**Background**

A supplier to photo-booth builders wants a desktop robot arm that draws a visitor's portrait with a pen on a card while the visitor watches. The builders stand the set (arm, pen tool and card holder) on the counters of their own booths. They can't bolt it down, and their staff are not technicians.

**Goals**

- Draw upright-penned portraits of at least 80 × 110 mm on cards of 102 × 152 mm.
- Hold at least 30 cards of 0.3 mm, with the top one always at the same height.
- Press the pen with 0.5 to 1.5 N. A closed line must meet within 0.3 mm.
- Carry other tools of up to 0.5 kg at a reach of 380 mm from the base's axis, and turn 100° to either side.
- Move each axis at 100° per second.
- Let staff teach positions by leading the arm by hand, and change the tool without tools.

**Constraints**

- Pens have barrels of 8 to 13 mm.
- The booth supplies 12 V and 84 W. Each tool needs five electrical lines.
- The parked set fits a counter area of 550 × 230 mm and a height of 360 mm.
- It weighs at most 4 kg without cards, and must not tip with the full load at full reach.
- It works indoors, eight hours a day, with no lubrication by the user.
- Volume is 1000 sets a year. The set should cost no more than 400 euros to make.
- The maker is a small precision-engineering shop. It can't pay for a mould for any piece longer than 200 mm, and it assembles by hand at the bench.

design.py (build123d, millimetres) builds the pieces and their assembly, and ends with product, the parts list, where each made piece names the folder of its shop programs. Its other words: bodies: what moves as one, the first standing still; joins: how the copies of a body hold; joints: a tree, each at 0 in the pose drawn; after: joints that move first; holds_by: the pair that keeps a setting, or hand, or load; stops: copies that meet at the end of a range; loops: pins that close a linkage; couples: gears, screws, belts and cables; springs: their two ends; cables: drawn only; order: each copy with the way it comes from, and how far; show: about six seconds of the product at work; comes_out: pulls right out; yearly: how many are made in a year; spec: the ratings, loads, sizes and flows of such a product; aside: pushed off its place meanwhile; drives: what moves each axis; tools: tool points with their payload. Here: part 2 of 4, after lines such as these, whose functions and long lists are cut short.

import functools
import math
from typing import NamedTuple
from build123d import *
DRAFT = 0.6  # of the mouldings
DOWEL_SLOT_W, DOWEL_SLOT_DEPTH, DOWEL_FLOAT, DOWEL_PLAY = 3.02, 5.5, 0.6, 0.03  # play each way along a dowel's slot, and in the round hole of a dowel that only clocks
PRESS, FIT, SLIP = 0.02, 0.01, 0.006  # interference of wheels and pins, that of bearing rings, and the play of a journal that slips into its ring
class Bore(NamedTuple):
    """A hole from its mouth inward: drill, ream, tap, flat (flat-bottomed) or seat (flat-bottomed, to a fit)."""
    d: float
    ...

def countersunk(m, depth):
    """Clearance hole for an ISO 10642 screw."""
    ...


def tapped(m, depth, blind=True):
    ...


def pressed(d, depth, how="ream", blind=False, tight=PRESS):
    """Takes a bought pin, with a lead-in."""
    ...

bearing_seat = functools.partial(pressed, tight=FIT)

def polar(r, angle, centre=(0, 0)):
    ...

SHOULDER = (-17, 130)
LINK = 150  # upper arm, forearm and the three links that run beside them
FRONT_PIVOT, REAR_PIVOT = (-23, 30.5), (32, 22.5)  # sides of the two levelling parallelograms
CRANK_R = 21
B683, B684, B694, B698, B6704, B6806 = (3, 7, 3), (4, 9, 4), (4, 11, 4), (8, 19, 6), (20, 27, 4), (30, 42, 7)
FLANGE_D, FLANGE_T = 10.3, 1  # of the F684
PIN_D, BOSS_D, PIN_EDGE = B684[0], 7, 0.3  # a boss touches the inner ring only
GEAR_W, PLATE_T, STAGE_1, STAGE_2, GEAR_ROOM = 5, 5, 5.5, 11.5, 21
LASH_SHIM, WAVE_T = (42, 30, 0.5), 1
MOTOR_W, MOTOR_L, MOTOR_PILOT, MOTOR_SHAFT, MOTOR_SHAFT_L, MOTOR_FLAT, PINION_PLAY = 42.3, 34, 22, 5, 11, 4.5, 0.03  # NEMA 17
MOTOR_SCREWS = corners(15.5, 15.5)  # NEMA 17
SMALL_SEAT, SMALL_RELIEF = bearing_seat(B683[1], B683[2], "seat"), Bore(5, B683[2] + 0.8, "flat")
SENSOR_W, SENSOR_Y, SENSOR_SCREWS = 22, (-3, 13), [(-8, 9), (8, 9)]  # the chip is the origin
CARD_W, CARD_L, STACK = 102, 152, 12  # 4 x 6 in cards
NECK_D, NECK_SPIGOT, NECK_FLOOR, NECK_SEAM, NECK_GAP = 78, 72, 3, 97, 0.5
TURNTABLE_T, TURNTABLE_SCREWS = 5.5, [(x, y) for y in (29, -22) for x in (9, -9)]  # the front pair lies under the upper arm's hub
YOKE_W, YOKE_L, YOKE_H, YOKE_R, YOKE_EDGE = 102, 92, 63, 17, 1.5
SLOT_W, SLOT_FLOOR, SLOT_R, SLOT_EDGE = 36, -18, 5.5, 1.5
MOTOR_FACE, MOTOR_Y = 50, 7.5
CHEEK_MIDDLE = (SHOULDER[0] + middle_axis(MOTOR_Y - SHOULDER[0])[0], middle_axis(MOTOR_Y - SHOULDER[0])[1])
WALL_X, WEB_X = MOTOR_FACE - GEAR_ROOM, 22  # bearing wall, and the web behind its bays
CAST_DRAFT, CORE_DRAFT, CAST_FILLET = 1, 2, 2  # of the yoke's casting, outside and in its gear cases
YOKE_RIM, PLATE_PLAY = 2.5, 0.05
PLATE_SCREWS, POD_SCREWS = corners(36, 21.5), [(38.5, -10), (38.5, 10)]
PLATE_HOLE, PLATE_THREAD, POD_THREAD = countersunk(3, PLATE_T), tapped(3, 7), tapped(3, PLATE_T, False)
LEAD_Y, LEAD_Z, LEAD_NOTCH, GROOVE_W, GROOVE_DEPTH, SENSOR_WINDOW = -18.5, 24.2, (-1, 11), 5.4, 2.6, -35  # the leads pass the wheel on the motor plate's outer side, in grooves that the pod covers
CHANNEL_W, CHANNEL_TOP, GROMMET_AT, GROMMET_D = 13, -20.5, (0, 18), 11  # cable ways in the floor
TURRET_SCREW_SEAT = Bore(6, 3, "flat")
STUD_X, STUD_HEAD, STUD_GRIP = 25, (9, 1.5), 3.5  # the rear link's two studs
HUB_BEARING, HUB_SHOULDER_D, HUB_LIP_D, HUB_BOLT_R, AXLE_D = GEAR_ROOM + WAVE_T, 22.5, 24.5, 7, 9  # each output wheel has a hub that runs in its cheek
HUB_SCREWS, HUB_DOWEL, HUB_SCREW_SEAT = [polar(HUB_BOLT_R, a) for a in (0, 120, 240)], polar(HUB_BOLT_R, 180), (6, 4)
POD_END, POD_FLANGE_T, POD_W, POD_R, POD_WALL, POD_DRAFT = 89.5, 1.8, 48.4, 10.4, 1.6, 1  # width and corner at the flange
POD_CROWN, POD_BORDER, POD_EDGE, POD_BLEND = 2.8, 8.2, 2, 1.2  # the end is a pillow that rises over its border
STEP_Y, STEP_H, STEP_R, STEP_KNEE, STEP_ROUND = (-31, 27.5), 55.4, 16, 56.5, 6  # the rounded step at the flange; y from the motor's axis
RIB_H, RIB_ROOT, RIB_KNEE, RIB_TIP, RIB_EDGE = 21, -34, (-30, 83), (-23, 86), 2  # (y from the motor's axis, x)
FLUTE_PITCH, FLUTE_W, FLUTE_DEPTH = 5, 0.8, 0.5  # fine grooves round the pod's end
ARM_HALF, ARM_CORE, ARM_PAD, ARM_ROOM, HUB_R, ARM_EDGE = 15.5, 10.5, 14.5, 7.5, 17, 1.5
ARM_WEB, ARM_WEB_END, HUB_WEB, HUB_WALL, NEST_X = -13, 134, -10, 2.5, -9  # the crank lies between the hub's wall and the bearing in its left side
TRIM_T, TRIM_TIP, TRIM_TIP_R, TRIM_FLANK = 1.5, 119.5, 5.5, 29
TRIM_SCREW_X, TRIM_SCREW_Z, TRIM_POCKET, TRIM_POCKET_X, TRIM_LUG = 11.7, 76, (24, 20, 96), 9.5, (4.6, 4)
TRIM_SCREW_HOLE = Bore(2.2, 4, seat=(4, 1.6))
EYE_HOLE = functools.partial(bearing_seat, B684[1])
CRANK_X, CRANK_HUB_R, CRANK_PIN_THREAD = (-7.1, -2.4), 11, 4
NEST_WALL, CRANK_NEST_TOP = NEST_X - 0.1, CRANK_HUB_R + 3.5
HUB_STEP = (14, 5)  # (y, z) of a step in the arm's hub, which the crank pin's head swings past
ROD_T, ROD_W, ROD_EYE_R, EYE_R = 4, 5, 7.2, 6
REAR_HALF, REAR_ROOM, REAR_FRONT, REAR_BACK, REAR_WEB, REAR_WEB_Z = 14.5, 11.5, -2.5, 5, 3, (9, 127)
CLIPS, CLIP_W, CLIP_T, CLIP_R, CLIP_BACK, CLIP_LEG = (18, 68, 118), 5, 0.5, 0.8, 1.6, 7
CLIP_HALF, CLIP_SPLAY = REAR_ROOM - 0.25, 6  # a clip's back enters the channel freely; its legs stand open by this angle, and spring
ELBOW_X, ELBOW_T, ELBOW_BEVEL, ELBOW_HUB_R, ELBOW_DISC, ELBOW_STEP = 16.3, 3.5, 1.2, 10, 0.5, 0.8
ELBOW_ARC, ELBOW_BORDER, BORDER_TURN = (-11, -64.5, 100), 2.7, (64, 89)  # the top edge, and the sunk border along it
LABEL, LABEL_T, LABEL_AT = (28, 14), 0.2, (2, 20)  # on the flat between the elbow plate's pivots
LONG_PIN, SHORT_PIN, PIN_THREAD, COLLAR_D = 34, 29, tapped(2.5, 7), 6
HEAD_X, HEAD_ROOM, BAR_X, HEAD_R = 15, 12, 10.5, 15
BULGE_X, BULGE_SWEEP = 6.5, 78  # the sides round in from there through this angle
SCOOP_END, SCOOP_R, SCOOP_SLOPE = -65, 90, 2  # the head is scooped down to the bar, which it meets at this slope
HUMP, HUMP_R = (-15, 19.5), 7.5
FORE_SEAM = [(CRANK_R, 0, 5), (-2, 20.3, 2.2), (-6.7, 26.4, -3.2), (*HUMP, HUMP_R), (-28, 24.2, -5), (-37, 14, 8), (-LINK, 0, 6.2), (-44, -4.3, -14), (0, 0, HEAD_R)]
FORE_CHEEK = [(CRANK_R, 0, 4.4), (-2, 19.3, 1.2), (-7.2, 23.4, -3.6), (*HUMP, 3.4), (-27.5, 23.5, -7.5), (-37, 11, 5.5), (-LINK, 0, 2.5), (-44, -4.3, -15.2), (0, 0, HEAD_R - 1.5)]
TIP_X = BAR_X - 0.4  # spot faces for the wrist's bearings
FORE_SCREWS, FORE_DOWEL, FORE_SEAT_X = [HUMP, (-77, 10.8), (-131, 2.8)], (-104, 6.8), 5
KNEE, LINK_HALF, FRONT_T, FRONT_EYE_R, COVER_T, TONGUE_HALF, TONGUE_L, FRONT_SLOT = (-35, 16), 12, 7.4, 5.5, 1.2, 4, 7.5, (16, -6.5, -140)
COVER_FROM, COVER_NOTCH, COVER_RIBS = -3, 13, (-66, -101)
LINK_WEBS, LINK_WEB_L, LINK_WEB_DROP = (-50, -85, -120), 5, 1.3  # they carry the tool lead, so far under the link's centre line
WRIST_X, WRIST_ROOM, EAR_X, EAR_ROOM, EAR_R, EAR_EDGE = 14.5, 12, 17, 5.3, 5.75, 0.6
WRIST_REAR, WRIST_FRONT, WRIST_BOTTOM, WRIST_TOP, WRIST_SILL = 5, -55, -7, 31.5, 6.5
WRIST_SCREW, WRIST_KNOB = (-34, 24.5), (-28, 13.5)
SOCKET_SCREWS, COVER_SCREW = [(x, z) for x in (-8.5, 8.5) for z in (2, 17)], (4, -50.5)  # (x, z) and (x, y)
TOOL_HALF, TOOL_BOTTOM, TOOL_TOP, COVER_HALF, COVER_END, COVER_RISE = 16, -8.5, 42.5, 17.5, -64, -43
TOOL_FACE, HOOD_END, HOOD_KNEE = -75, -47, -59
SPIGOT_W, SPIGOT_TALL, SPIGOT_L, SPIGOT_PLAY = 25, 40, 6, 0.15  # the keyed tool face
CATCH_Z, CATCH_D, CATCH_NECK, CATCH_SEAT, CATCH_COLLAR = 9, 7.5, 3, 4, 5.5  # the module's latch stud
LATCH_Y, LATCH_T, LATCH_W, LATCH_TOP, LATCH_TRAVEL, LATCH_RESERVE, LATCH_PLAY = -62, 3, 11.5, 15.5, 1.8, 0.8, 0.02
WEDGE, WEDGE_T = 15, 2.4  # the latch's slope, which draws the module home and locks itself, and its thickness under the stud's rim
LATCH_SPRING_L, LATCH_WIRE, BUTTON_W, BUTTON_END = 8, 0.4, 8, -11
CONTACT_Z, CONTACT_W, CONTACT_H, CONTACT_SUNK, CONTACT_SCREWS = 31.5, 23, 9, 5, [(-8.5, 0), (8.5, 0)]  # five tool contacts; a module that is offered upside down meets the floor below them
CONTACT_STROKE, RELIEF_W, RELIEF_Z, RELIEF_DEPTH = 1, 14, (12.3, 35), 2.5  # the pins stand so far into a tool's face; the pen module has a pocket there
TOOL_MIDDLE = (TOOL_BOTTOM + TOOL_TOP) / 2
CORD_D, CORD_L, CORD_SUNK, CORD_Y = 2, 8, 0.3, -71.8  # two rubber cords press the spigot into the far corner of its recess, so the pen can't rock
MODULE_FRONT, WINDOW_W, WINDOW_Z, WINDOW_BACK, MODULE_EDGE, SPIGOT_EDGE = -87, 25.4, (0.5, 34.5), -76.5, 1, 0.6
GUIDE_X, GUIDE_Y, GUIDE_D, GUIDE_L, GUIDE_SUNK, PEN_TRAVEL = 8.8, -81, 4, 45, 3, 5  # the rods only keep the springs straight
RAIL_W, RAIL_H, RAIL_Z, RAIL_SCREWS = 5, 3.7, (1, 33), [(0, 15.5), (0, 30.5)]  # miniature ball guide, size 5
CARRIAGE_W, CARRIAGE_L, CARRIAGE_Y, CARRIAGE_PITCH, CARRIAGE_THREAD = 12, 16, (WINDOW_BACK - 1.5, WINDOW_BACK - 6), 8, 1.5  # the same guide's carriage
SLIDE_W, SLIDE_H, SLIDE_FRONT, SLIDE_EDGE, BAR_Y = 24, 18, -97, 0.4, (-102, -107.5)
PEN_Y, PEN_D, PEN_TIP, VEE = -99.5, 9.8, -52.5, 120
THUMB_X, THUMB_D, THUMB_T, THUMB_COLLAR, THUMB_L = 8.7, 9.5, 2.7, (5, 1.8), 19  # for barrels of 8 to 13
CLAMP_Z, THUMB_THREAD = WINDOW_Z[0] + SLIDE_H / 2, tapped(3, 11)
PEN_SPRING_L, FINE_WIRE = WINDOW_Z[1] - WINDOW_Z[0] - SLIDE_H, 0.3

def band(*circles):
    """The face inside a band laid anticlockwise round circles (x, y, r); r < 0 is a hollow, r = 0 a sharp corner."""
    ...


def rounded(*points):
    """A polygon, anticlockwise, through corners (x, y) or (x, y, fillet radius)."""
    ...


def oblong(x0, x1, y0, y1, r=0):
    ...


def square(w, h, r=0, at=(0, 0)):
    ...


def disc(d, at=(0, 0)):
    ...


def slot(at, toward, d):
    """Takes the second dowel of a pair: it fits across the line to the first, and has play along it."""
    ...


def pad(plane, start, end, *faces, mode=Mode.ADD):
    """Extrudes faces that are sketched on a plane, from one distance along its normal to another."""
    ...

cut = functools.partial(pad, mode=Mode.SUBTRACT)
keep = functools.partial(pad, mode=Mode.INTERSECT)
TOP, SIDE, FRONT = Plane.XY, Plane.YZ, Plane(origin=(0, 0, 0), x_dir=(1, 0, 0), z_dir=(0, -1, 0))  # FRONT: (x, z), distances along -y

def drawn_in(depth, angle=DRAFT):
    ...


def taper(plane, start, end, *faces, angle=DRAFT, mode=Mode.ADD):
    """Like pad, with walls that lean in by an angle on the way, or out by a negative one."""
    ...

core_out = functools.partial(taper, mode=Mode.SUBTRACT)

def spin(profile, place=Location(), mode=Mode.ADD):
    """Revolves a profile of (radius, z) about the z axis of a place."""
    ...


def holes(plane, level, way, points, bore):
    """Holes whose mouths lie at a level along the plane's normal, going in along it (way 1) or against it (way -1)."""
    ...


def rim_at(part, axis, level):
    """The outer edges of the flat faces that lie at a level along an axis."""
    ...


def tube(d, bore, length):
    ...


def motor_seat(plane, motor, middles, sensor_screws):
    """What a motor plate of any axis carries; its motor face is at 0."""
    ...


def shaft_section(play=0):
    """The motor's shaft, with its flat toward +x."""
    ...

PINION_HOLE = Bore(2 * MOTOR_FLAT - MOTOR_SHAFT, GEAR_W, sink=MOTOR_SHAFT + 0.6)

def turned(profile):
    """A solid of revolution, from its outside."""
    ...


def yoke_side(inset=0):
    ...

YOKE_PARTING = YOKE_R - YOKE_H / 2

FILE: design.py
def yoke_outline():
    y, lean = YOKE_L / 2 - YOKE_R, drawn_in(-2 * YOKE_PARTING, CAST_DRAFT)
    return band((y + lean, YOKE_PARTING, YOKE_R), (y, -YOKE_PARTING, YOKE_R), (-y, -YOKE_PARTING, YOKE_R), (-y - lean, YOKE_PARTING, YOKE_R))


def yoke_slot(more=0):
    half, r = SLOT_W / 2 + more, SLOT_R + more
    top = half + drawn_in(YOKE_H - SLOT_FLOOR, CAST_DRAFT)
    return rounded((-half, SLOT_FLOOR - more, r), (half, SLOT_FLOOR - more, r), (top, YOKE_H), (-top, YOKE_H))


AXLE, LINK_FOOT = (SHOULDER[0], 0), (SHOULDER[0] + REAR_PIVOT[0], REAR_PIVOT[1])
TURNTABLE_TOP = NECK_SEAM + TURNTABLE_T - SHOULDER[1]
HUB_SEAT, HUB_LIP = bearing_seat(B6704[1], WAVE_T + B6704[2], "seat"), Bore(HUB_LIP_D, WALL_X - SLOT_W / 2, "flat")
LINK_STUD_HOLE = Bore(BOSS_D, STUD_X - SLOT_W / 2, "ream", sink=BOSS_D + 0.6)


def gear_case(s):
    """The room in one cheek; two bays in its wall leave a boss round the hub's bearing, and a rib for the small seats."""
    mouth, wall, web = s * (MOTOR_FACE - PLATE_T), s * WALL_X, s * WEB_X
    outline = band((*AXLE, 25.7), (24, -20.7, 5), (38, -6.5, 5), (38, 6.5, 5), (21, 23.5, 5), (*CHEEK_MIDDLE, 13))
    rear_bay = band((4, -18, 5), (23, -18, 5), (35.5, -5.5, 5), (35.5, 5.5, 5), (27.5, 13.5, 5), (6, 1, 5))
    with BuildSketch() as front_bay:
        SlotArc(Edge.make_three_point_arc(*(polar(20.2, a, AXLE) for a in (70, 165, 260))), 6.4)
    with BuildPart() as room:
        taper(SIDE, mouth, wall, outline, angle=CORE_DRAFT)
        fillet(rim_at(room, Axis.X, wall), CAST_FILLET / 2)
        taper(SIDE, wall, web, rear_bay, front_bay.face(), angle=CORE_DRAFT)
        fillet(rim_at(room, Axis.X, web), CAST_FILLET)
        taper(SIDE, mouth, s * (YOKE_W / 2 + 1), outline, angle=-CORE_DRAFT)
        taper(SIDE, wall, s * (SLOT_W / 2 - 1), disc(HUB_LIP_D - 1.5, AXLE), angle=CORE_DRAFT)
    return room.part


def yoke_casting():
    half, gap = YOKE_W / 2, SLOT_W / 2
    with BuildPart() as casting:
        pad(SIDE, -half, half, yoke_outline())
        fillet(rim_at(casting, Axis.X, half) + rim_at(casting, Axis.X, -half), YOKE_EDGE)
        cut(FRONT, -YOKE_L, YOKE_L, yoke_slot())
        chamfer([e for e in casting.edges() if abs(e.center().X) < gap + 2 and not yoke_side(0.01).is_inside((e.position_at(0.5).Y, e.position_at(0.5).Z)) and e.center().Z > SLOT_FLOOR - 0.01 and (e.geom_type != GeomType.LINE or e.length < YOKE_L)], SLOT_EDGE)
        add([gear_case(1), gear_case(-1)], mode=Mode.SUBTRACT)
    return casting.part


def make_yoke():
    with BuildPart() as part:
        add(yoke_casting())
        for s in (1, -1):  # the seats of the motor plates, bearings and studs are machined
            cut(SIDE, s * YOKE_W / 2, s * (MOTOR_FACE - PLATE_T), yoke_side(YOKE_RIM))
            holes(SIDE, s * WALL_X, -s, [AXLE], HUB_SEAT)
            holes(SIDE, s * WALL_X, -s, [AXLE], HUB_LIP)
            holes(SIDE, s * WALL_X, -s, [CHEEK_MIDDLE], SMALL_SEAT)
            holes(SIDE, s * WALL_X, -s, [CHEEK_MIDDLE], SMALL_RELIEF)
            holes(SIDE, s * WALL_X, -s, [LINK_FOOT], Bore(STUD_HEAD[0] + 0.5, WALL_X - STUD_X, "flat"))
            holes(SIDE, s * STUD_X, -s, [LINK_FOOT], LINK_STUD_HOLE)
            holes(SIDE, s * (MOTOR_FACE - PLATE_T), -s, PLATE_SCREWS, PLATE_THREAD)
        cut(TOP, -YOKE_H, TURNTABLE_TOP, disc(NECK_D + 0.1))
        cut(TOP, TURNTABLE_TOP, CHANNEL_TOP, square(2 * WALL_X + 6, CHANNEL_W, 6, (0, 3.5)), square(SLOT_W - 4, 43, 7, (0, 4.5)))
        holes(TOP, CHANNEL_TOP, 1, [GROMMET_AT], Bore(GROMMET_D, SLOT_FLOOR - CHANNEL_TOP))
        holes(TOP, TURNTABLE_TOP, 1, TURNTABLE_SCREWS, Bore(3.4, SLOT_FLOOR - TURNTABLE_TOP))
        holes(TOP, SLOT_FLOOR, -1, TURNTABLE_SCREWS, TURRET_SCREW_SEAT)
    return part.part


CHEEK_SENSOR_SCREWS = [(SHOULDER[0] - y, x) for x, y in SENSOR_SCREWS]
CHEEK_MIDDLES = [(CHEEK_MIDDLE[0], s * CHEEK_MIDDLE[1]) for s in (1, -1)]  # one plate serves both cheeks


def make_motor_plate():
    with BuildPart() as part:
        pad(TOP, 0, PLATE_T, yoke_side(YOKE_RIM + PLATE_PLAY))
        motor_seat(TOP, (MOTOR_Y, 0), CHEEK_MIDDLES, CHEEK_SENSOR_SCREWS)
        cut(TOP, 0, PLATE_T, square(10, 28, 4, (SENSOR_WINDOW, 0)), square(12, 12, 4, (28.5, 0)))
        r = GROOVE_W / 2
        cut(TOP, 0, GROOVE_DEPTH, square(GROOVE_W, 2 * LEAD_Z, 0, (LEAD_Y, 0)))
        for s in (1, -1):
            corner = LEAD_Y, s * LEAD_Z, r
            cut(TOP, 0, PLATE_T, oblong(*LEAD_NOTCH, s * (LEAD_Z - r), s * YOKE_H, 3.2))
            cut(TOP, 0, GROOVE_DEPTH, band(corner, (LEAD_NOTCH[0] + 2 * r, s * LEAD_Z, r)), band(corner, (SENSOR_WINDOW, s * 10, r)))
        holes(TOP, 0, 1, PLATE_SCREWS, PLATE_HOLE)
        holes(TOP, 0, 1, POD_SCREWS, POD_THREAD)
    return part.part


def pillow(width, length, r, profile):
    """A profile of (distance outside the corners' centres, x) carried round a rounded rectangle about the x axis."""
    y, z, box = width / 2 - r, length / 2 - r, profile.bounding_box()
    with BuildPart() as part:
        pad(SIDE, box.min.Y, box.max.Y, square(2 * y, 2 * z))
        for turn, (out, along) in zip((0, 90, 180, 270), ((y, z), (z, y)) * 2):
            at = Rot(turn, 0, 0) * Pos(0, out, along)
            section = at * Plane((0, 0, 0), (0, 1, 0), (0, 0, -1)).location * profile
            extrude(section, 2 * along, dir=(Rot(turn, 0, 0) * Pos(0, 0, -1)).position)
            revolve(section, Axis.X.located(at), 90)
    return part.part


POD_FACE, POD_RIM = MOTOR_FACE + POD_FLANGE_T, POD_END - POD_CROWN


def pod_body(wall=0):
    """The outside of the motor's cup, its step and its rib; with a wall, the room inside."""
    r, start = POD_R - wall, MOTOR_FACE + 1 - 2 * wall
    cup = rounded((0, start), (r, start), (r - drawn_in(POD_RIM - start, POD_DRAFT), POD_RIM - 0.8 * wall, POD_EDGE - wall), (POD_R - POD_BORDER - 0.2 * wall, POD_END - wall, 12 - wall), (0, POD_END - wall))
    r, knee = STEP_R - wall, STEP_KNEE - 0.4 * wall
    step = rounded((0, start), (r, start), (r - 0.6, knee, STEP_ROUND - wall), (r - 10, knee + 8), (0, knee + 8))
    (y1, x1), (y2, x2) = RIB_KNEE, RIB_TIP
    with BuildPart() as rib:
        pad(TOP, -RIB_H, RIB_H, rounded((start, RIB_ROOT + wall), (x1 - 0.6 * wall, y1 + wall, 4 - wall), (x2 - wall, y2 + 0.2 * wall), (x2 - wall, -POD_R), (start, -POD_R)))
        taper(SIDE, start, POD_END, square(2 * POD_W, RIB_H - 2 * wall), angle=POD_DRAFT, mode=Mode.INTERSECT)
        fillet([e for e in rib.edges() if e.center().Y < y2 - 1 and e.center().X > start + 1 and abs(e.center().Z) > 1], RIB_EDGE - wall)
    with BuildPart() as body:
        add(pillow(POD_W, POD_W, POD_R, cup))
        add(Pos(0, sum(STEP_Y) / 2, 0) * pillow(STEP_Y[1] - STEP_Y[0], STEP_H, STEP_R, step))
        fillet([e for e in body.edges(Select.NEW) if e.center().X > STEP_KNEE], POD_BLEND + wall)
        add(rib.part)
        if not wall:
            fillet(body.edges(Select.NEW).filter_by(lambda e: e.center().X > start + 0.1), POD_BLEND)
    return body.part


def make_motor_pod():
    """Along x, round the motor's axis."""
    middle, slope = POD_W / 2 - POD_R, POD_CROWN / (POD_BORDER - drawn_in(POD_RIM - MOTOR_FACE, POD_DRAFT))
    floor = lambda r: POD_END - FLUTE_DEPTH - (r - POD_R + POD_BORDER) * slope
    inner = POD_R - POD_BORDER + 0.3
    flute = rounded((inner, floor(inner)), (POD_R, floor(POD_R)), (POD_R, POD_END + 1), (inner - 1, POD_END + 1))
    with BuildPart() as part:
        pad(SIDE, MOTOR_FACE, POD_FACE, Pos(-MOTOR_Y, 0) * yoke_side(YOKE_RIM + 0.2))
        chamfer(rim_at(part, Axis.X, POD_FACE), 0.8)
        add(pod_body())
        add(pod_body(POD_WALL), mode=Mode.SUBTRACT)
        for turn in range(0, 360, 90):
            for at in [*(Pos(0, middle, k * FLUTE_PITCH) for k in range(-2, 3)), Pos(0, middle, middle) * Rot(45, 0, 0)]:
                cut(Plane(Rot(turn, 0, 0) * at * Plane((0, 0, 0), (0, 1, 0), (0, 0, -1)).location), -FLUTE_W / 2, FLUTE_W / 2, flute)
        holes(SIDE, POD_FACE, -1, [(y - MOTOR_Y, z) for y, z in POD_SCREWS], Bore(3.4, POD_FLANGE_T))
    return part.part


# ---- Upper arm, from the shoulder axis along z
def arm_side():
    return band((0, 0, HUB_R), (ARM_HALF + 20, 12, -20), (ARM_HALF - 10, 108, 10), (19, 131, -10), (0, LINK, 9), (10 - ARM_HALF, 133, 10), (-ARM_HALF - 20, 12, -20))


def arm_point(more):
    """The pointed pad that carries the trim."""
    r, (dy, dz) = TRIM_TIP_R + more, polar(62, TRIM_FLANK - 90)
    return band((0, TRIM_TIP, r), (-dy, TRIM_TIP + dz, r), (-dy, -2 * HUB_R, r), (dy, -2 * HUB_R, r), (dy, TRIM_TIP + dz, r))


ARM_SEAT, CRANK_NEST = bearing_seat(B6704[1], ARM_PAD + NEST_X, "seat"), Bore(HUB_LIP_D, ARM_PAD + HUB_WALL, "flat")
AXLE_BEARING_SEAT, AXLE_RELIEF = bearing_seat(B698[1], B698[2], "seat"), Bore(B698[1] - 1.5, B698[2] + 0.5, "flat")


def hub_face(x, way, thick, pilot):
    """Where a wheel's hub is screwed on."""
    holes(SIDE, x, way, [(0, 0)], Bore(pilot, thick, "ream", sink=pilot + 0.6))
    holes(SIDE, x, way, [HUB_DOWEL], Bore(3 + DOWEL_PLAY, thick, "ream", sink=3.6))
    holes(SIDE, x, way, HUB_SCREWS, tapped(3, thick, False))


def make_upper_arm():
    width, start, end = TRIM_POCKET
    with BuildPart() as pads:
        pad(SIDE, -ARM_PAD, ARM_PAD, arm_side())
        fillet(rim_at(pads, Axis.X, ARM_PAD) + rim_at(pads, Axis.X, -ARM_PAD), ARM_EDGE)
        loft([SIDE.offset(x) * arm_point(more) for x, more in ((-ARM_PAD, 0), (-ARM_CORE, ARM_PAD - ARM_CORE), (ARM_CORE, ARM_PAD - ARM_CORE), (ARM_PAD, 0))], ruled=True, mode=Mode.INTERSECT)
    with BuildPart() as part:
        pad(SIDE, -ARM_CORE, ARM_CORE, arm_side())
        add(pads.part)
        # The channel for the crank and the drive rod is open to the rear
        cut(FRONT, -HUB_R, -ARM_WEB, oblong(-ARM_ROOM, ARM_ROOM, 10, 2 * LINK, 3.2))
        cut(FRONT, -HUB_R, -HUB_STEP[0], oblong(-ARM_ROOM, ARM_ROOM, HUB_STEP[1], 2 * LINK, 3.2))
        cut(FRONT, -HUB_R, -HUB_WEB, oblong(-ARM_ROOM, HUB_WALL, -12.5, 24, 3.2))
        cut(FRONT, -HUB_R, 0, oblong(NEST_WALL, HUB_WALL, -2 * HUB_R, CRANK_NEST_TOP, 3.2))  # the crank slides into its nest here
        cut(FRONT, -HUB_R, HUB_R, oblong(-ARM_ROOM, ARM_ROOM, ARM_WEB_END, 2 * LINK, 3.2))
        for s in (1, -1):
            cut(SIDE, s * ARM_PAD, s * TRIM_POCKET_X, oblong(-width / 2, width / 2, start, end, 5))
            holes(SIDE, s * ARM_CORE, -s, [(0, LINK)], EYE_HOLE(ARM_CORE - ARM_ROOM))
            holes(FRONT, ARM_HALF, -1, [(s * TRIM_SCREW_X, TRIM_SCREW_Z)], TRIM_SCREW_HOLE)
        holes(SIDE, -ARM_PAD, 1, [(0, 0)], ARM_SEAT)
        holes(SIDE, -ARM_PAD, 1, [(0, 0)], CRANK_NEST)
        holes(SIDE, HUB_WALL, 1, [(0, 0)], AXLE_BEARING_SEAT)
        holes(SIDE, HUB_WALL, 1, [(0, 0)], AXLE_RELIEF)
        hub_face(ARM_PAD, -1, ARM_PAD - HUB_WALL - AXLE_RELIEF.depth, AXLE_D)
    return part.part


def make_side_trim():
    """The right one; turned half round about the arm, it is the left one."""
    half, (width, start, end) = ARM_HALF - 0.5, TRIM_POCKET
    shoulder = TRIM_TIP - (half - 20 + (20 - TRIM_TIP_R) / math.cos(math.radians(TRIM_FLANK))) / math.tan(math.radians(TRIM_FLANK))
    with BuildPart() as part:
        pad(SIDE, ARM_PAD, ARM_PAD + TRIM_T, band((0, 0, half), (half - 20, shoulder, 20), (0, TRIM_TIP, TRIM_TIP_R), (20 - half, shoulder, 20)))
        fillet(rim_at(part, Axis.X, ARM_PAD + TRIM_T), 1)
        holes(SIDE, ARM_PAD, 1, [(0, 0)], Bore(B6704[0] + 1, TRIM_T))
        pad(SIDE, ARM_PAD, ARM_PAD - 2, oblong(0.2 - width / 2, width / 2 - 0.2, start + 0.2, end - 0.2, 4.8) - oblong(1.2 - width / 2, width / 2 - 1.2, start + 1.2, end - 1.2, 3.8))
        taper(SIDE, ARM_PAD, TRIM_POCKET_X + 0.2, *(square(*TRIM_LUG, 0, (s * (width - 0.4 - TRIM_LUG[0]) / 2, TRIM_SCREW_Z)) for s in (1, -1)))  # a lug for the screw of either side
        cut(FRONT, -ARM_HALF, ARM_HALF, disc(1.5, (TRIM_SCREW_X, TRIM_SCREW_Z)))
    return part.part


CRANK_THREAD = tapped(3, -ROD_T / 2 - CRANK_X[0], False)


def make_crank():
    with BuildPart() as part:
        pad(SIDE, *CRANK_X, band((0, 0, CRANK_HUB_R), (CRANK_R, 0, 4)))
        pad(SIDE, CRANK_X[0], NEST_X, disc(2 * CRANK_HUB_R))
        pad(SIDE, CRANK_X[1], -ROD_T / 2, disc(BOSS_D, (CRANK_R, 0)))
        hub_face(NEST_X, 1, CRANK_X[1] - NEST_X, AXLE_D + PRESS)  # the axle is bonded in
        holes(SIDE, -ROD_T / 2, -1, [(CRANK_R, 0)], CRANK_THREAD)
    return part.part


def make_drive_rod():
    y, neck = ROD_W / 2 + 6, 10.6
    with BuildPart() as part:
        pad(SIDE, -ROD_T / 2, ROD_T / 2, band((0, 0, ROD_EYE_R), (y, neck, -6), (y, LINK - neck, -6), (0, LINK, ROD_EYE_R), (-y, LINK - neck, -6), (-y, neck, -6)))
        holes(SIDE, ROD_T / 2, -1, [(0, 0), (0, LINK)], bearing_seat(B694[1], ROD_T))
    return part.part


def make_rear_link():
    with BuildPart() as part:
        pad(SIDE, -REAR_HALF, REAR_HALF, band((0, 0, EYE_R), (REAR_BACK + 10, 6.5, -10), (REAR_BACK - 10, 127, 10), (5.2, 140.5, -3.2), (0, LINK, FRONT_EYE_R), (REAR_FRONT - 20, 128, -20), (REAR_FRONT - 6, 9, -6)))
        cut(FRONT, -REAR_WEB, 2 * EYE_R, oblong(-REAR_ROOM, REAR_ROOM, -LINK, 2 * LINK))
        cut(FRONT, -2 * EYE_R, 2 * EYE_R, oblong(-REAR_ROOM, REAR_ROOM, -LINK, REAR_WEB_Z[0], 3.2), oblong(-REAR_ROOM, REAR_ROOM, REAR_WEB_Z[1], 2 * LINK, 3.2))
        for s in (1, -1):
            holes(SIDE, s * REAR_HALF, -s, [(0, 0), (0, LINK)], EYE_HOLE(REAR_HALF - REAR_ROOM))
    return part.part


def make_cable_clip():
    """A U of spring strip that wedges in the rear link's channel and holds the tool lead on its floor."""
    tip = polar(CLIP_LEG, CLIP_SPLAY - 90, (CLIP_HALF, 0))
    heel = CLIP_HALF - CLIP_T * math.tan(math.radians(45 - CLIP_SPLAY / 2)), -CLIP_T
    leg = [(*heel, CLIP_R), polar(-CLIP_T, CLIP_SPLAY, tip), tip, (CLIP_HALF, 0, CLIP_R + CLIP_T)]
    with BuildPart() as part:
        pad(TOP, -CLIP_W / 2, CLIP_W / 2, rounded(*leg, *((-x, *rest) for x, *rest in leg[::-1])))
    return part.part


# ---- Elbow and forearm, from the elbow's pin; the forearm runs along -y
PIN_SEAT_X = {(0, 0): (HEAD_X + FLANGE_T, LONG_PIN / 2), FRONT_PIVOT: (LINK_HALF + FLANGE_T, SHORT_PIN / 2), REAR_PIVOT: (REAR_HALF + FLANGE_T, LONG_PIN / 2)}  # boss, pin's end
PIN_SCREW_X = {(0, 0): ELBOW_X + ELBOW_T - ELBOW_DISC, FRONT_PIVOT: ELBOW_X + ELBOW_T, REAR_PIVOT: ELBOW_X + ELBOW_T - ELBOW_STEP}


def elbow_plate(s):
    outer = ELBOW_X + ELBOW_T
    with BuildSketch() as border:
        SlotArc(Edge.make_three_point_arc(*(polar(ELBOW_ARC[2] + ELBOW_BORDER, a, ELBOW_ARC) for a in (BORDER_TURN[0], sum(BORDER_TURN) / 2, BORDER_TURN[1]))), 4 * ELBOW_BORDER)
    with BuildPart() as part:
        pad(SIDE, s * ELBOW_X, s * outer, band((0, 0, ELBOW_HUB_R), (14.2, -1.5, -4), (*REAR_PIVOT, 5.5), ELBOW_ARC, (*FRONT_PIVOT, 5), (-16.3, 0.5, -6)))
        chamfer(rim_at(part, Axis.X, s * outer), ELBOW_BEVEL)
        cut(SIDE, s * outer, s * PIN_SCREW_X[0, 0], disc(2 * ELBOW_HUB_R + 1))
        cut(SIDE, s * outer, s * PIN_SCREW_X[REAR_PIVOT], disc(13, REAR_PIVOT), border.face())
        for pivot, (boss, end) in PIN_SEAT_X.items():
            pad(SIDE, s * ELBOW_X, s * boss, disc(BOSS_D, pivot))
            holes(SIDE, s * boss, s, [pivot], Bore(PIN_D, end - boss, "seat", sink=PIN_D + 2 * PIN_EDGE))
            holes(SIDE, s * PIN_SCREW_X[pivot], -s, [pivot], countersunk(2.5, PIN_SCREW_X[pivot] - end))
    return part.part


def make_right_elbow_plate():
    return elbow_plate(1)


def make_left_elbow_plate():
    return elbow_plate(-1)


def pin_profile(length, collar=()):
    r = (PIN_D - FIT) / 2
    middle = [(r, collar[0]), (COLLAR_D / 2, collar[0]), (COLLAR_D / 2, collar[1]), (r, collar[1])] if collar else []
    return [(r - PIN_EDGE, -length / 2), (r, PIN_EDGE - length / 2), *middle, (r, length / 2 - PIN_EDGE), (r - PIN_EDGE, length / 2)]

def pivot_pin(length, collar=()):
    with BuildPart() as part:
        spin([(0, -length / 2), *pin_profile(length, collar), (0, length / 2)])
        for s in (1, -1):
            holes(TOP, s * length / 2, -s, [(0, 0)], PIN_THREAD)
    return part.part


ELBOW_GAP = (ARM_CORE + FLANGE_T, HEAD_ROOM)  # between the bearings of upper arm and forearm


def make_elbow_axle():
    """Its collar stops it on the upper arm's right bearing; a shim is bonded on at the left."""
    return pivot_pin(LONG_PIN, ELBOW_GAP)


def make_elbow_pin():
    return pivot_pin(LONG_PIN)


def make_link_pin():
    return pivot_pin(SHORT_PIN)


TAIL = (CRANK_R, 0)
FORE_THREAD = tapped(2.5, 6)


def pin_hole(s, d, depth, blind=False):
    """A pin is pressed into the right half of the forearm and slips into the left one."""
    return pressed(d, depth, blind=blind, tight=PRESS * (s > 0))


def fore_screw_hole(point):
    """Mouth and hole of a screw that joins the forearm's halves."""
    mouth = HEAD_X if point == HUMP else BAR_X
    return mouth, Bore(2.9, mouth, seat=(5.3, mouth - FORE_SEAT_X))


def forearm_section(angle):
    """On the way from the seam's outline to the cheek's, along an arc of an ellipse."""
    turn, whole = math.radians(angle), math.radians(BULGE_SWEEP)
    f, x = (1 - math.cos(turn)) / (1 - math.cos(whole)), BULGE_X + (HEAD_X - BULGE_X) * math.sin(turn) / math.sin(whole)
    return SIDE.offset(x) * band(*(tuple(u + f * (v - u) for u, v in zip(a, b)) for a, b in zip(FORE_SEAM, FORE_CHEEK)))


@functools.cache
def forearm_body():
    """The outside of the right half: a bulging head, which a hollow scoop takes down to the bar."""
    x, y = polar(SCOOP_R, -SCOOP_SLOPE, (BAR_X, SCOOP_END))
    with BuildPart() as body:
        pad(SIDE, 0, BULGE_X, band(*FORE_SEAM))
        loft([forearm_section(BULGE_SWEEP * k / 6) for k in range(7)])
        cut(TOP, -LINK, LINK, band((x, y, SCOOP_R), (x, -2 * LINK, SCOOP_R)) & oblong(BAR_X, 2 * HEAD_X, 0, -2 * LINK))
    return body.part


def forearm_half(s):
    with BuildPart() as part:
        add(forearm_body())
        cut(SIDE, 0, HEAD_ROOM, rounded((-48, -12.2), (-48, -30), (40, -30), (40, 30), (1, 30), (1, 12.5, 3.5), (-22, 8.2, 8)))  # room for the upper arm, whose front meets its lower edge when the links are 27 degrees apart
        pad(SIDE, HEAD_ROOM, ROD_T / 2 + 0.05, disc(BOSS_D, TAIL))
        cut(SIDE, 0, BAR_X - 2, band((-45, 15.4, 3.8), (-68, 12, 3.8)), band((-86, 9.4, 3.8), (-96, 7.9, 3.8)), band((-112, 5.6, 3.8), (-122, 4.1, 3.8)))
        holes(SIDE, HEAD_X, -1, [(0, 0)], EYE_HOLE(HEAD_X - HEAD_ROOM))
        cut(SIDE, BAR_X, TIP_X, disc(FLANGE_D + 3, (-LINK, 0)))
        holes(SIDE, TIP_X, -1, [(-LINK, 0)], EYE_HOLE(TIP_X))
        holes(SIDE, ROD_T / 2 + 0.05, 1, [TAIL], pin_hole(s, PIN_D, 6.2, True))
        if s > 0:
            holes(SIDE, 0, 1, [FORE_DOWEL], pin_hole(s, 3, 5.2, True))
        else:
            cut(SIDE, 0, DOWEL_SLOT_DEPTH, slot(FORE_DOWEL, TAIL, DOWEL_SLOT_W))
        for point in FORE_SCREWS:
            holes(SIDE, 0, 1, [point], FORE_THREAD) if s > 0 else holes(SIDE, fore_screw_hole(point)[0], -1, [point], fore_screw_hole(point)[1])
        if s < 0:
            mirror(about=Plane.YZ, mode=Mode.REPLACE)
    return part.part


def make_right_forearm():
    return forearm_half(1)


def make_left_forearm():
    return forearm_half(-1)


def front_line(lower, upper, start=0, end=-LINK):
    """A strip that follows the front link's cranked centre line, between two distances from it, from one y to another."""
    steep, flat = math.atan2(KNEE[1], -KNEE[0]), math.atan2(KNEE[1], LINK + KNEE[0])
    first = lambda t: (start, -start * math.tan(steep) + t / math.cos(steep))
    last = lambda t: (end, (LINK + end) * math.tan(flat) + t / math.cos(flat))
    knee = lambda t: (*polar(t / math.cos((steep + flat) / 2), 90 - math.degrees(steep - flat) / 2, KNEE), max(8 + t, 3.2))
    return rounded(first(lower), first(upper), knee(upper), last(upper), last(lower), knee(lower))


def front_plan():
    y = TONGUE_L - LINK
    return rounded((LINK_HALF, LINK), (-LINK_HALF, LINK), (-LINK_HALF, y), (-TONGUE_HALF, y), (-TONGUE_HALF, -2 * LINK), (TONGUE_HALF, -2 * LINK), (TONGUE_HALF, y), (LINK_HALF, y))


def front_side(more=0):
    """The front link from the side, or with a skin of some thickness round it."""
    with BuildSketch() as side:
        add([front_line(-FRONT_T / 2 - more, FRONT_T / 2 - COVER_T + more), *(disc(2 * (FRONT_EYE_R + more), (y, 0)) for y in (0, -LINK))])
        fillet([v for v in side.vertices() if abs(v.X - KNEE[0]) > 20 and min(abs(v.X), abs(v.X + LINK)) < FRONT_EYE_R + more - 0.01], 3.2 - more)
    return side.face()


def link_web_top(y):
    return KNEE[1] * (LINK + y) / (LINK + KNEE[0]) - LINK_WEB_DROP


def make_front_link():
    with BuildPart() as part:
        pad(SIDE, -LINK_HALF, LINK_HALF, front_side())
        keep(TOP, -LINK, LINK, front_plan())
        half, ends = FRONT_SLOT[0] / 2, [FRONT_SLOT[1], *(y + s * LINK_WEB_L / 2 for y in LINK_WEBS for s in (1, -1)), FRONT_SLOT[2]]
        cut(TOP, -LINK, LINK, *(oblong(-half, half, a, b, 3.2) for a, b in zip(ends[::2], ends[1::2])))  # the tool lead runs in this slot
        for y in LINK_WEBS:
            cut(TOP, link_web_top(y), LINK, square(2 * half, LINK_WEB_L + 8, 0, (0, y)))
        holes(SIDE, LINK_HALF, -1, [(0, 0)], EYE_HOLE(2 * LINK_HALF))
        holes(SIDE, TONGUE_HALF, -1, [(-LINK, 0)], EYE_HOLE(2 * TONGUE_HALF))
    return part.part


def make_link_cover():
    under, half = FRONT_T / 2 - COVER_T, FRONT_SLOT[0] / 2 - 0.2
    with BuildPart() as part:
        pad(SIDE, -LINK_HALF, LINK_HALF, front_side(COVER_T) - front_side())
        keep(SIDE, -LINK_HALF, LINK_HALF, front_line(1, 2 * FRONT_T, COVER_FROM, -LINK - FRONT_T))
        keep(TOP, -LINK, LINK, front_plan())
        cut(TOP, 0, LINK, square(8, 2 * COVER_NOTCH, 1))  # the tool lead dives in here
        for y in COVER_RIBS:  # they locate the cover in the link's slot
            for s in (1, -1):
                pad(SIDE, s * half, s * (half - 1), front_line(under - 2, under + 0.5) & oblong(y - 6, y + 6, -LINK, LINK))
    return part.part


# ---- Wrist, from the forearm's pin
WRIST_THREAD, KNOB_THREAD, SOCKET_THREAD, COVER_THREAD = tapped(2.5, 9), tapped(3, 7), tapped(3, 7), tapped(2.5, 5.5)
WRIST_SCREW_HOLE, KNOB_HOLE = Bore(2.9, WRIST_X, seat=(5.3, 9)), Bore(3.4, WRIST_X)
WRIST_PIN_HOLE = Bore(PIN_D, WRIST_X - TIP_X - FLANGE_T, "ream", sink=PIN_D + 0.6)  # the pin slips into both halves, and the wrist cover shuts it in
EAR_SEAT = Bore(PIN_D, SHORT_PIN / 2 - TONGUE_HALF - FLANGE_T, "seat", sink=PIN_D + 2 * PIN_EDGE)


def wrist_half(s):
    side = band((WRIST_REAR - 2, WRIST_BOTTOM + 2, 2), (WRIST_REAR - 2, WRIST_SILL - 2, 2), (-1, WRIST_SILL + 4, -4), (-14, 26, -3.3), (*FRONT_PIVOT, EAR_R), (-31.5, WRIST_TOP + 3.1, -3.1), (WRIST_FRONT, WRIST_TOP, 0), (WRIST_FRONT, WRIST_BOTTOM, 0))
    with BuildPart() as part:
        pad(SIDE, 0, WRIST_X, side)
        pad(SIDE, WRIST_X, EAR_X, disc(2 * EAR_R, FRONT_PIVOT))
        chamfer(rim_at(part, Axis.X, EAR_X), EAR_EDGE)
        # Rooms for the forearm's end, the front link's tongue and the tool lead
        cut(SIDE, 0, WRIST_ROOM, rounded((10, -12), (10, 21), (-45, 21, 3), (-45, -5, 3), (-11, -5, 0.9), (-11, -12)))
        cut(SIDE, 0, EAR_ROOM, disc(16, FRONT_PIVOT), oblong(-23, 0, 15, 40), rounded((-65, 23), (-45, 23, 1), (-45, 15), (-38, 15), (-38, 29.5, 3), (-65, 29.5)))
        pad(SIDE, WRIST_ROOM, 0, disc(6, WRIST_KNOB))
        pad(SIDE, WRIST_ROOM, TIP_X + FLANGE_T, disc(BOSS_D))
        pad(SIDE, EAR_ROOM, TONGUE_HALF + FLANGE_T, disc(BOSS_D, FRONT_PIVOT))
        holes(SIDE, TIP_X + FLANGE_T, 1, [(0, 0)], WRIST_PIN_HOLE)
        holes(SIDE, TONGUE_HALF + FLANGE_T, 1, [FRONT_PIVOT], EAR_SEAT)
        holes(SIDE, EAR_X, -1, [FRONT_PIVOT], countersunk(2.5, EAR_X - SHORT_PIN / 2))
        holes(FRONT, -WRIST_FRONT, -1, [p for p in SOCKET_SCREWS if p[0] > 0], SOCKET_THREAD)
        holes(TOP, WRIST_BOTTOM, 1, [COVER_SCREW], COVER_THREAD)
        if s > 0:
            holes(SIDE, 0, 1, [WRIST_SCREW], WRIST_THREAD)
            holes(SIDE, 0, 1, [WRIST_KNOB], KNOB_THREAD)
        else:
            holes(SIDE, WRIST_X, -1, [WRIST_SCREW], WRIST_SCREW_HOLE)
            holes(SIDE, WRIST_X, -1, [WRIST_KNOB], KNOB_HOLE)
            mirror(about=Plane.YZ, mode=Mode.REPLACE)
    return part.part


def make_right_wrist():
    return wrist_half(1)


def make_left_wrist():
    return wrist_half(-1)


def wrist_notch(far):
    """All that lies over the cover's top edges."""
    return rounded((COVER_RISE + 0.7, WRIST_SILL, 7), (far, WRIST_SILL), (far, far), (-far, far), (-far, WRIST_TOP), (COVER_RISE - 0.7, WRIST_TOP, 4))


def make_wrist_cover():
    right = [(TOOL_HALF + 0.1, COVER_END + 0.1), (COVER_HALF + 0.1, COVER_END + 4, 14), (COVER_HALF + 0.1, WRIST_REAR + 0.3, 1.2)]  # it rounds in toward the tool socket
    with BuildPart() as part:
        taper(TOP, WRIST_TOP, TOOL_BOTTOM, rounded(*right, *((-x, *rest) for x, *rest in right[::-1])))
        fillet([e for e in rim_at(part, Axis.Z, TOOL_BOTTOM) if e.center().Y > COVER_END + 0.7], 0.7)
        cut(SIDE, -LINK, LINK, wrist_notch(LINK))
        core_out(TOP, WRIST_BOTTOM, TOOL_TOP, square(2 * WRIST_X + 0.3, 2 * LINK), angle=-DRAFT)
        cut(TOP, TOOL_BOTTOM, WRIST_BOTTOM, oblong(-BUTTON_W / 2 - 0.3, BUTTON_W / 2 + 0.3, TOOL_FACE, LATCH_Y + LATCH_T / 2 + 0.3))
        holes(TOP, TOOL_BOTTOM, 1, [(s * COVER_SCREW[0], COVER_SCREW[1]) for s in (1, -1)], Bore(2.9, 2))
    return part.part


def tool_face(inset=0):
    return square(2 * (TOOL_HALF - inset), TOOL_TOP - TOOL_BOTTOM - 2 * inset, 2 - inset, (0, TOOL_MIDDLE))


def spigot(more=0):
    """Keyed by one rounder corner."""
    x, z0, z1 = SPIGOT_W / 2 + more, TOOL_MIDDLE - SPIGOT_TALL / 2 - more, TOOL_MIDDLE + SPIGOT_TALL / 2 + more
    return rounded((-x, z0, 3), (x, z0, 1), (x, z1, 1), (-x, z1, 1))


SOCKET_FLOOR, LATCH_FACE = TOOL_FACE + SPIGOT_L + 0.2, LATCH_Y - LATCH_T / 2
CONTACT_BACK, SPRING_Y = SOCKET_FLOOR + CONTACT_SUNK, LATCH_Y + 0.2
PLUG_BACK, PLUG_HALF, LEAD_WAY = CONTACT_BACK + 4, 5.8, (24.9, 30.3)
# Pockets that core the socket to an even wall, each mirrored: x from, x to, z from, z to, and the y of its floor
FACE_CORES = [(0, 4, 39.4, 40.9, -62), (5.2, 14, 39, 40.8, -62), (0, 4, -6.7, -4.9, -66), (5.2, 14, -6.7, -4.9, -67.8)]
FLOOR_CORES = [(0, 4.2, -1.8, 3.4, -65.5), (0, 4.2, 14.6, 23.4, -65.5), (0, PLUG_HALF, 33.4, 37, -54), (7.2, 12.4, 33.8, 37, -54)]
BACK_CORES = [(0, 5, -5.2, 3.4, -58.3), (0, 5, 14.6, 23.2, -58.3), (7.8, 12.7, -5.2, -1.6, -66.3), (7.8, 12.7, 5.6, 13.4, -66.3), (7.4, 12.7, 20.6, 25, -66.3), (7.4, 12.7, 26.4, 29, -61.8)]
CORD_X, CORD_Z = SPIGOT_W / 2 + SPIGOT_PLAY + CORD_SUNK, TOOL_MIDDLE + SPIGOT_TALL / 2 + SPIGOT_PLAY + CORD_SUNK


def make_tool_socket():
    with BuildPart() as hood:
        taper(FRONT, -COVER_END, -HOOD_END, tool_face())
        keep(SIDE, -TOOL_HALF, TOOL_HALF, rounded((TOOL_FACE, WRIST_TOP + 0.1), (HOOD_END, WRIST_TOP + 0.45), (HOOD_END, WRIST_TOP + 1.8), (HOOD_KNEE, TOOL_TOP + 0.01, 8), (TOOL_FACE, TOOL_TOP + 0.01)))
    with BuildPart() as part:
        taper(FRONT, -COVER_END, -TOOL_FACE, tool_face())
        taper(FRONT, -COVER_END, -WRIST_FRONT, oblong(-WRIST_X, WRIST_X, WRIST_BOTTOM, WRIST_TOP + 1))
        add(hood.part)
        # Tool recess, latch slot and the bay for the contacts
        core_out(FRONT, -SOCKET_FLOOR, -TOOL_FACE, spigot(SPIGOT_PLAY), angle=-DRAFT)
        r, half = CORD_D / 2 + 0.03, CORD_L / 2 + 0.2
        core_out(FRONT, -CORD_Y - r, -TOOL_FACE, oblong(-half, half, CORD_Z - CORD_D, CORD_Z + r), oblong(CORD_X - CORD_D, CORD_X + r, TOOL_MIDDLE - half, TOOL_MIDDLE + half), angle=-DRAFT)
        for start, end in ((SOCKET_FLOOR, LATCH_FACE + 1), (WRIST_FRONT, LATCH_FACE + 1)):
            core_out(FRONT, -start, -end, disc(CATCH_D + 0.8, (0, CATCH_Z)))
        holes(FRONT, -SOCKET_FLOOR, -1, SOCKET_SCREWS, countersunk(3, 2))
        core_out(FRONT, -SOCKET_FLOOR, -WRIST_FRONT, *(disc(3.6, p) for p in SOCKET_SCREWS))
        top, back = LATCH_TOP + LATCH_TRAVEL, LATCH_FACE + LATCH_T + 0.4
        core_out(TOP, top, TOOL_BOTTOM, oblong(-LATCH_W / 2 - 0.2, LATCH_W / 2 + 0.2, LATCH_FACE - LATCH_PLAY, back), angle=-DRAFT)
        core_out(TOP, top - 1, LATCH_TOP + LATCH_SPRING_L, disc(3.36, (0, SPRING_Y)))
        core_out(FRONT, -SOCKET_FLOOR, -CONTACT_BACK, square(CONTACT_W + 0.7, CONTACT_H + 0.7, 0.5, (0, CONTACT_Z)))
        core_out(FRONT, -SOCKET_FLOOR, -PLUG_BACK, oblong(-PLUG_HALF - 0.2, PLUG_HALF + 0.2, LEAD_WAY[0] - 0.2, CONTACT_Z + 4, 0.8))  # the lead's plug
        core_out(FRONT, -WRIST_FRONT, -PLUG_BACK, oblong(-PLUG_HALF, PLUG_HALF, *LEAD_WAY, 0.8))
        holes(FRONT, -CONTACT_BACK, -1, [(x, CONTACT_Z + z) for x, z in CONTACT_SCREWS], Bore(1.5, 6))
        for mouth, pockets in ((TOOL_FACE, FACE_CORES), (SOCKET_FLOOR, FLOOR_CORES), (WRIST_FRONT, BACK_CORES)):
            for x0, x1, z0, z1, floor in pockets:
                core_out(FRONT, -mouth, -floor, *(oblong(a, b, z0, z1, 0.7) for a, b in ([(x0, x1), (-x0, -x1)] if x0 else [(-x1, x1)])))
    return part.part


def wedge_y(r):
    """The latch's slope and the stud's underside, at a distance above the stud's axis."""
    return LATCH_FACE + WEDGE_T + (r - CATCH_D / 2) * math.tan(math.radians(WEDGE))


def make_latch():
    """It wedges down behind the stud's head; its lower end is the release button, and its face leans like the slot's wall that it bears on."""
    hole, back, foot = CATCH_D + 0.8, LATCH_FACE + LATCH_T, LATCH_FACE - drawn_in(LATCH_TOP - BUTTON_END)
    with BuildPart() as part:
        pad(FRONT, -foot, -back, oblong(-LATCH_W / 2, LATCH_W / 2, WRIST_BOTTOM + LATCH_RESERVE, LATCH_TOP, 0.5), oblong(-BUTTON_W / 2, BUTTON_W / 2, BUTTON_END, 0, 1.5))
        keep(SIDE, -LATCH_W, LATCH_W, rounded((foot, BUTTON_END), (back, BUTTON_END), (back, LATCH_TOP), (LATCH_FACE, LATCH_TOP)))
        cut(SIDE, -hole / 2 - 0.2, hole / 2 + 0.2, rounded((wedge_y(0), CATCH_Z), (wedge_y(0), CATCH_Z - hole / 2), (wedge_y(hole), CATCH_Z - hole / 2), (wedge_y(hole), CATCH_Z + hole)))
        cut(FRONT, -foot, -back, disc(hole, (0, CATCH_Z - LATCH_TRAVEL)))
    return part.part


def make_latch_spring():
    return tube(3, 3 - 2 * LATCH_WIRE, LATCH_SPRING_L)


def stud_profile():
    """Along z from the spigot's face: press seat, collar, neck, the head's sloping underside, and a cone that lifts the latch."""
    seat, r, neck, collar, face = (CATCH_SEAT + PRESS) / 2, CATCH_D / 2, CATCH_NECK / 2, CATCH_COLLAR / 2, TOOL_FACE + SPIGOT_L
    start, rim = LATCH_FACE - 0.5 - face, wedge_y(r) - face
    return [(seat - 0.3, -SPIGOT_L), (seat, 0.5 - SPIGOT_L), (seat, 0), (collar, 0), (collar, start), (neck, start), (neck, wedge_y(neck) - face), (r, rim), (r, rim + 0.8), (1.2, rim + 4.4)]


def make_latch_stud():
    return turned(stud_profile())


# ---- Pen module, in the wrist's coordinates
GUIDES = [(s * GUIDE_X, GUIDE_Y) for s in (1, -1)]
THUMBS = [(s * THUMB_X, CLAMP_Z) for s in (1, -1)]
CARRIAGE_SCREWS, SLIDE_SCREW_L = [(s * CARRIAGE_PITCH / 2, CLAMP_Z) for s in (1, -1)], 10
GUIDE_HOLE, SLIDE_HOLE = pressed(GUIDE_D, GUIDE_L + GUIDE_SUNK, blind=True), Bore(GUIDE_D + 0.3, SLIDE_H)
STUD_HOLE = Bore(CATCH_SEAT, TOOL_FACE + SPIGOT_L - WINDOW_BACK, "ream", sink=CATCH_SEAT + 0.6)
RELIEF_FLOOR, SLIDE_SCREW_Y = TOOL_FACE + SPIGOT_L - RELIEF_DEPTH, CARRIAGE_Y[1] + CARRIAGE_THREAD - 0.1 - SLIDE_SCREW_L


def make_module_body():
    with BuildPart() as part:
        pad(FRONT, -TOOL_FACE, -MODULE_FRONT, tool_face())
        chamfer(rim_at(part, Axis.Y, MODULE_FRONT), MODULE_EDGE)
        pad(FRONT, -TOOL_FACE, -TOOL_FACE - SPIGOT_L, spigot())
        chamfer(rim_at(part, Axis.Y, TOOL_FACE + SPIGOT_L), SPIGOT_EDGE)
        cut(FRONT, -MODULE_FRONT, -WINDOW_BACK, oblong(-WINDOW_W / 2, WINDOW_W / 2, *WINDOW_Z, 1.6))
        for s in (1, -1):  # two ribs locate the rail and stop the slide
            pad(FRONT, -WINDOW_BACK, -CARRIAGE_Y[1] + 1.5, oblong(s * (RAIL_W / 2 + 0.03), s * 5.5, WINDOW_Z[0] + SLIDE_H + PEN_TRAVEL, WINDOW_Z[1] + 2, 0.5))
        cut(FRONT, -TOOL_FACE - SPIGOT_L, -RELIEF_FLOOR, oblong(-RELIEF_W / 2, RELIEF_W / 2, *RELIEF_Z, 3.2))
        holes(FRONT, -RELIEF_FLOOR, 1, RAIL_SCREWS, countersunk(2.5, RELIEF_FLOOR - WINDOW_BACK))
        holes(TOP, TOOL_BOTTOM, 1, GUIDES, GUIDE_HOLE)
        holes(FRONT, -TOOL_FACE - SPIGOT_L, 1, [(0, CATCH_Z)], STUD_HOLE)
    return part.part


def vee(face, way):
    """The groove that takes the pen, in a face at y that looks toward it from behind (1) or from in front (-1)."""
    apex = PEN_Y + way * PEN_D / 2 / math.sin(math.radians(VEE / 2))
    half = abs(apex - face) * math.tan(math.radians(VEE / 2))
    return [(-way * half, face), (0, apex, 3.2), (way * half, face)]


def make_pen_slide():
    half, back = SLIDE_W / 2, WINDOW_BACK - 0.5
    with BuildPart() as part:
        pad(TOP, WINDOW_Z[0], WINDOW_Z[0] + SLIDE_H, rounded((half, SLIDE_FRONT, 1), (half, back, 1), (-half, back, 1), (-half, SLIDE_FRONT, 1), *vee(SLIDE_FRONT, 1)))
        chamfer(rim_at(part, Axis.Z, WINDOW_Z[0]), SLIDE_EDGE)
        cut(FRONT, -back, -CARRIAGE_Y[1], square(CARRIAGE_W + 0.1, 4 * SLIDE_H))  # the carriage lies in it
        holes(TOP, WINDOW_Z[0], 1, GUIDES, SLIDE_HOLE)
        holes(FRONT, -SLIDE_FRONT, -1, CARRIAGE_SCREWS, Bore(2.2, CARRIAGE_Y[1] - SLIDE_FRONT, seat=(4.2, SLIDE_SCREW_Y - SLIDE_FRONT)))
        holes(FRONT, -SLIDE_FRONT, -1, THUMBS, THUMB_THREAD)
    return part.part


def make_clamp_bar():
    half = SLIDE_W / 2
    with BuildPart() as part:
        pad(TOP, WINDOW_Z[0], WINDOW_Z[0] + SLIDE_H, rounded((-half, BAR_Y[0], 0.5), (-half, BAR_Y[1], 1.5), (half, BAR_Y[1], 1.5), (half, BAR_Y[0], 0.5), *vee(BAR_Y[0], -1)))
        holes(FRONT, -BAR_Y[1], -1, THUMBS, Bore(3.4, BAR_Y[0] - BAR_Y[1]))
    return part.part


def thumbscrew_profile():
    r, collar, top = THUMB_D / 2, THUMB_COLLAR[1], THUMB_COLLAR[1] + THUMB_T
    return [(1.1, -THUMB_L), (1.5, 0.4 - THUMB_L), (1.5, 0), (THUMB_COLLAR[0] / 2, 0), (THUMB_COLLAR[0] / 2, collar), (r - 0.4, collar), (r, collar + 0.4), (r, top - 0.4), (r - 0.4, top)]


def make_thumbscrew():
    return turned(thumbscrew_profile())


def make_pen_spring():
    return tube(GUIDE_D + 1, GUIDE_D + 1 - 2 * FINE_WIRE, PEN_SPRING_L)


# ---- Bought parts
def make_felt_pen():
    """From its tip up, with the cap stuck on its end."""
    r = PEN_D / 2
    with BuildPart() as part:
        spin([(0, 0), (0.4, 0), (1, 3), (1.3, 5.5), (1.9, 6), (3.1, 19), (3.6, 19.2), (3.7, 20.5), (4.5, 36), (r, 50), (r, 100), (5.6, 100), (5.6, 118), (5, 138), (3.9, 155), (3.3, 156), (0, 156)])
        pad(FRONT, -2, 2, rounded((4, 147), (6.2, 143), (6.2, 121), (5, 118), (5, 113), (7.2, 114, 1), (7.2, 121), (6.8, 144, 3), (4, 151)))
    return part.part


def rail_section(play=0):
    """Seen from above, with a ball groove in each side."""
    x, top = RAIL_W / 2 + play, WINDOW_BACK - RAIL_H
    right = [(x, top - play), (x, top + 0.5), (x - 0.5, top + 1), (x, top + 1.5), (x, WINDOW_BACK)]
    return rounded(*right, *((-x, y) for x, y in right[::-1]))


def make_rail():
    with BuildPart() as part:
        pad(TOP, *RAIL_Z, rail_section())
        holes(FRONT, -WINDOW_BACK, 1, RAIL_SCREWS, Bore(2.5, RAIL_H))
    return part.part


def make_carriage():
    with BuildPart() as part:
        pad(TOP, CLAMP_Z - CARRIAGE_L / 2, CLAMP_Z + CARRIAGE_L / 2, oblong(-CARRIAGE_W / 2, CARRIAGE_W / 2, *CARRIAGE_Y) - rail_section(0.002))
        holes(FRONT, -CARRIAGE_Y[1], -1, CARRIAGE_SCREWS, Bore(2, CARRIAGE_THREAD + 0.5))
    return part.part


def make_elbow_label():
    with BuildPart() as part:
        pad(TOP, 0, LABEL_T, square(*LABEL, 1))
    return part.part


def make_card_stack():
    with BuildPart() as part:
        pad(TOP, 0, STACK, square(CARD_W, CARD_L))
    return part.part


def make_stator():
    """NEMA 17 stepper: face at z = 0, body below, its socket toward -x."""
    with BuildPart() as part:
        pad(TOP, -MOTOR_L, 0, square(MOTOR_W, MOTOR_W))
        chamfer(part.edges().filter_by(Axis.Z), 4.5)
        pad(TOP, 0, 2, disc(MOTOR_PILOT))
        pad(TOP, 2.5 - MOTOR_L, 11.5 - MOTOR_L, oblong(-MOTOR_W / 2 - 4.5, 0, -8, 8))
        cut(TOP, 4 - MOTOR_L, 11.5 - MOTOR_L, oblong(-MOTOR_W / 2 - 3.7, -MOTOR_W / 2, -7, 7))
        spin([(0, 2 - MOTOR_L), (2.53, 2 - MOTOR_L), (2.53, 8 - MOTOR_L), (11.2, 8 - MOTOR_L), (11.2, -8), (2.53, -8), (2.53, 2), (0, 2)], mode=Mode.SUBTRACT)
        holes(TOP, 0, -1, MOTOR_SCREWS, Bore(3, 4.5))
    return part.part


def make_rotor():
    r = MOTOR_SHAFT / 2
    with BuildPart() as part:
        spin([(0, 2.05 - MOTOR_L), (r, 2.05 - MOTOR_L), (r, 8.05 - MOTOR_L), (11, 8.05 - MOTOR_L), (11, -8.05), (r, -8.05), (r, MOTOR_SHAFT_L - 0.3), (r - 0.3, MOTOR_SHAFT_L), (0, MOTOR_SHAFT_L)])
        cut(TOP, STAGE_1 + (PINION_HOLE.sink - MOTOR_SHAFT) / 2, MOTOR_SHAFT_L, disc(2 * MOTOR_SHAFT) - shaft_section())
    return part.part


def make_bearing(size, flanged=False):
    """Inner and outer ring; the outer one carries the balls, which run in the inner one's groove, and the shields, which stand back from the faces."""
    bore, outside, width = size[0] / 2, size[1] / 2, size[2]
    race, lip = bore + 0.32 * (outside - bore), outside - 0.25 * (outside - bore)
    flange = [(FLANGE_D / 2, 0), (FLANGE_D / 2, FLANGE_T), (outside, FLANGE_T)] if flanged else [(outside, 0)]
    groove = lambda r: [(r, 0.35 * width), (r - 0.4 * (race - bore), 0.5 * width), (r, 0.65 * width)]
    with BuildPart() as inner:
        spin([(bore, 0), (race, 0), *groove(race), (race, width), (bore, width)])
    with BuildPart() as outer:
        spin([(lip, 0), *flange, (outside, width), (lip, width), (lip, width - 0.3), (race + 0.03, width - 0.3), *groove(race + 0.03)[::-1], (race + 0.03, 0.3), (lip, 0.3)])
    return inner.part, outer.part


def hex_key(across, top, depth):
    with BuildSketch() as socket:
        RegularPolygon(across / 2, 6, major_radius=False)
    cut(TOP, top, top - depth, socket.face())


@functools.cache
def make_screw(kind, m, length):
    """ISO 4762 cap, ISO 7380 button, ISO 10642 countersunk and pan head screws."""
    r = m / 2
    head, high = {"cap": ({2: 1.9, 2.5: 2.25, 3: 2.75, 4: 3.5}.get(m), m), "button": (0.95 * m, 0.55 * m), "pan": (0.95 * m, 0.8 * m)}.get(kind, (0, 0))
    top = {"sunk": lambda: [(r, -0.62 * m), (1.12 * m, 0)], "cap": lambda: [(r, 0), (head, 0), (head, 0.9 * high), (head - 0.1 * high, high)]}.get(kind, lambda: [(r, 0), (head, 0), (head, 0.3 * high), (0.8 * head, 0.75 * high), (0.45 * head, high)])()
    with BuildPart() as part:
        spin([(0, -length), (0.8 * r, -length), (r, 0.1 * m - length), *top, (0, high)])
        hex_key((0.8 if kind == "cap" else 0.62) * m, high, 0.45 * m)
    return part.part
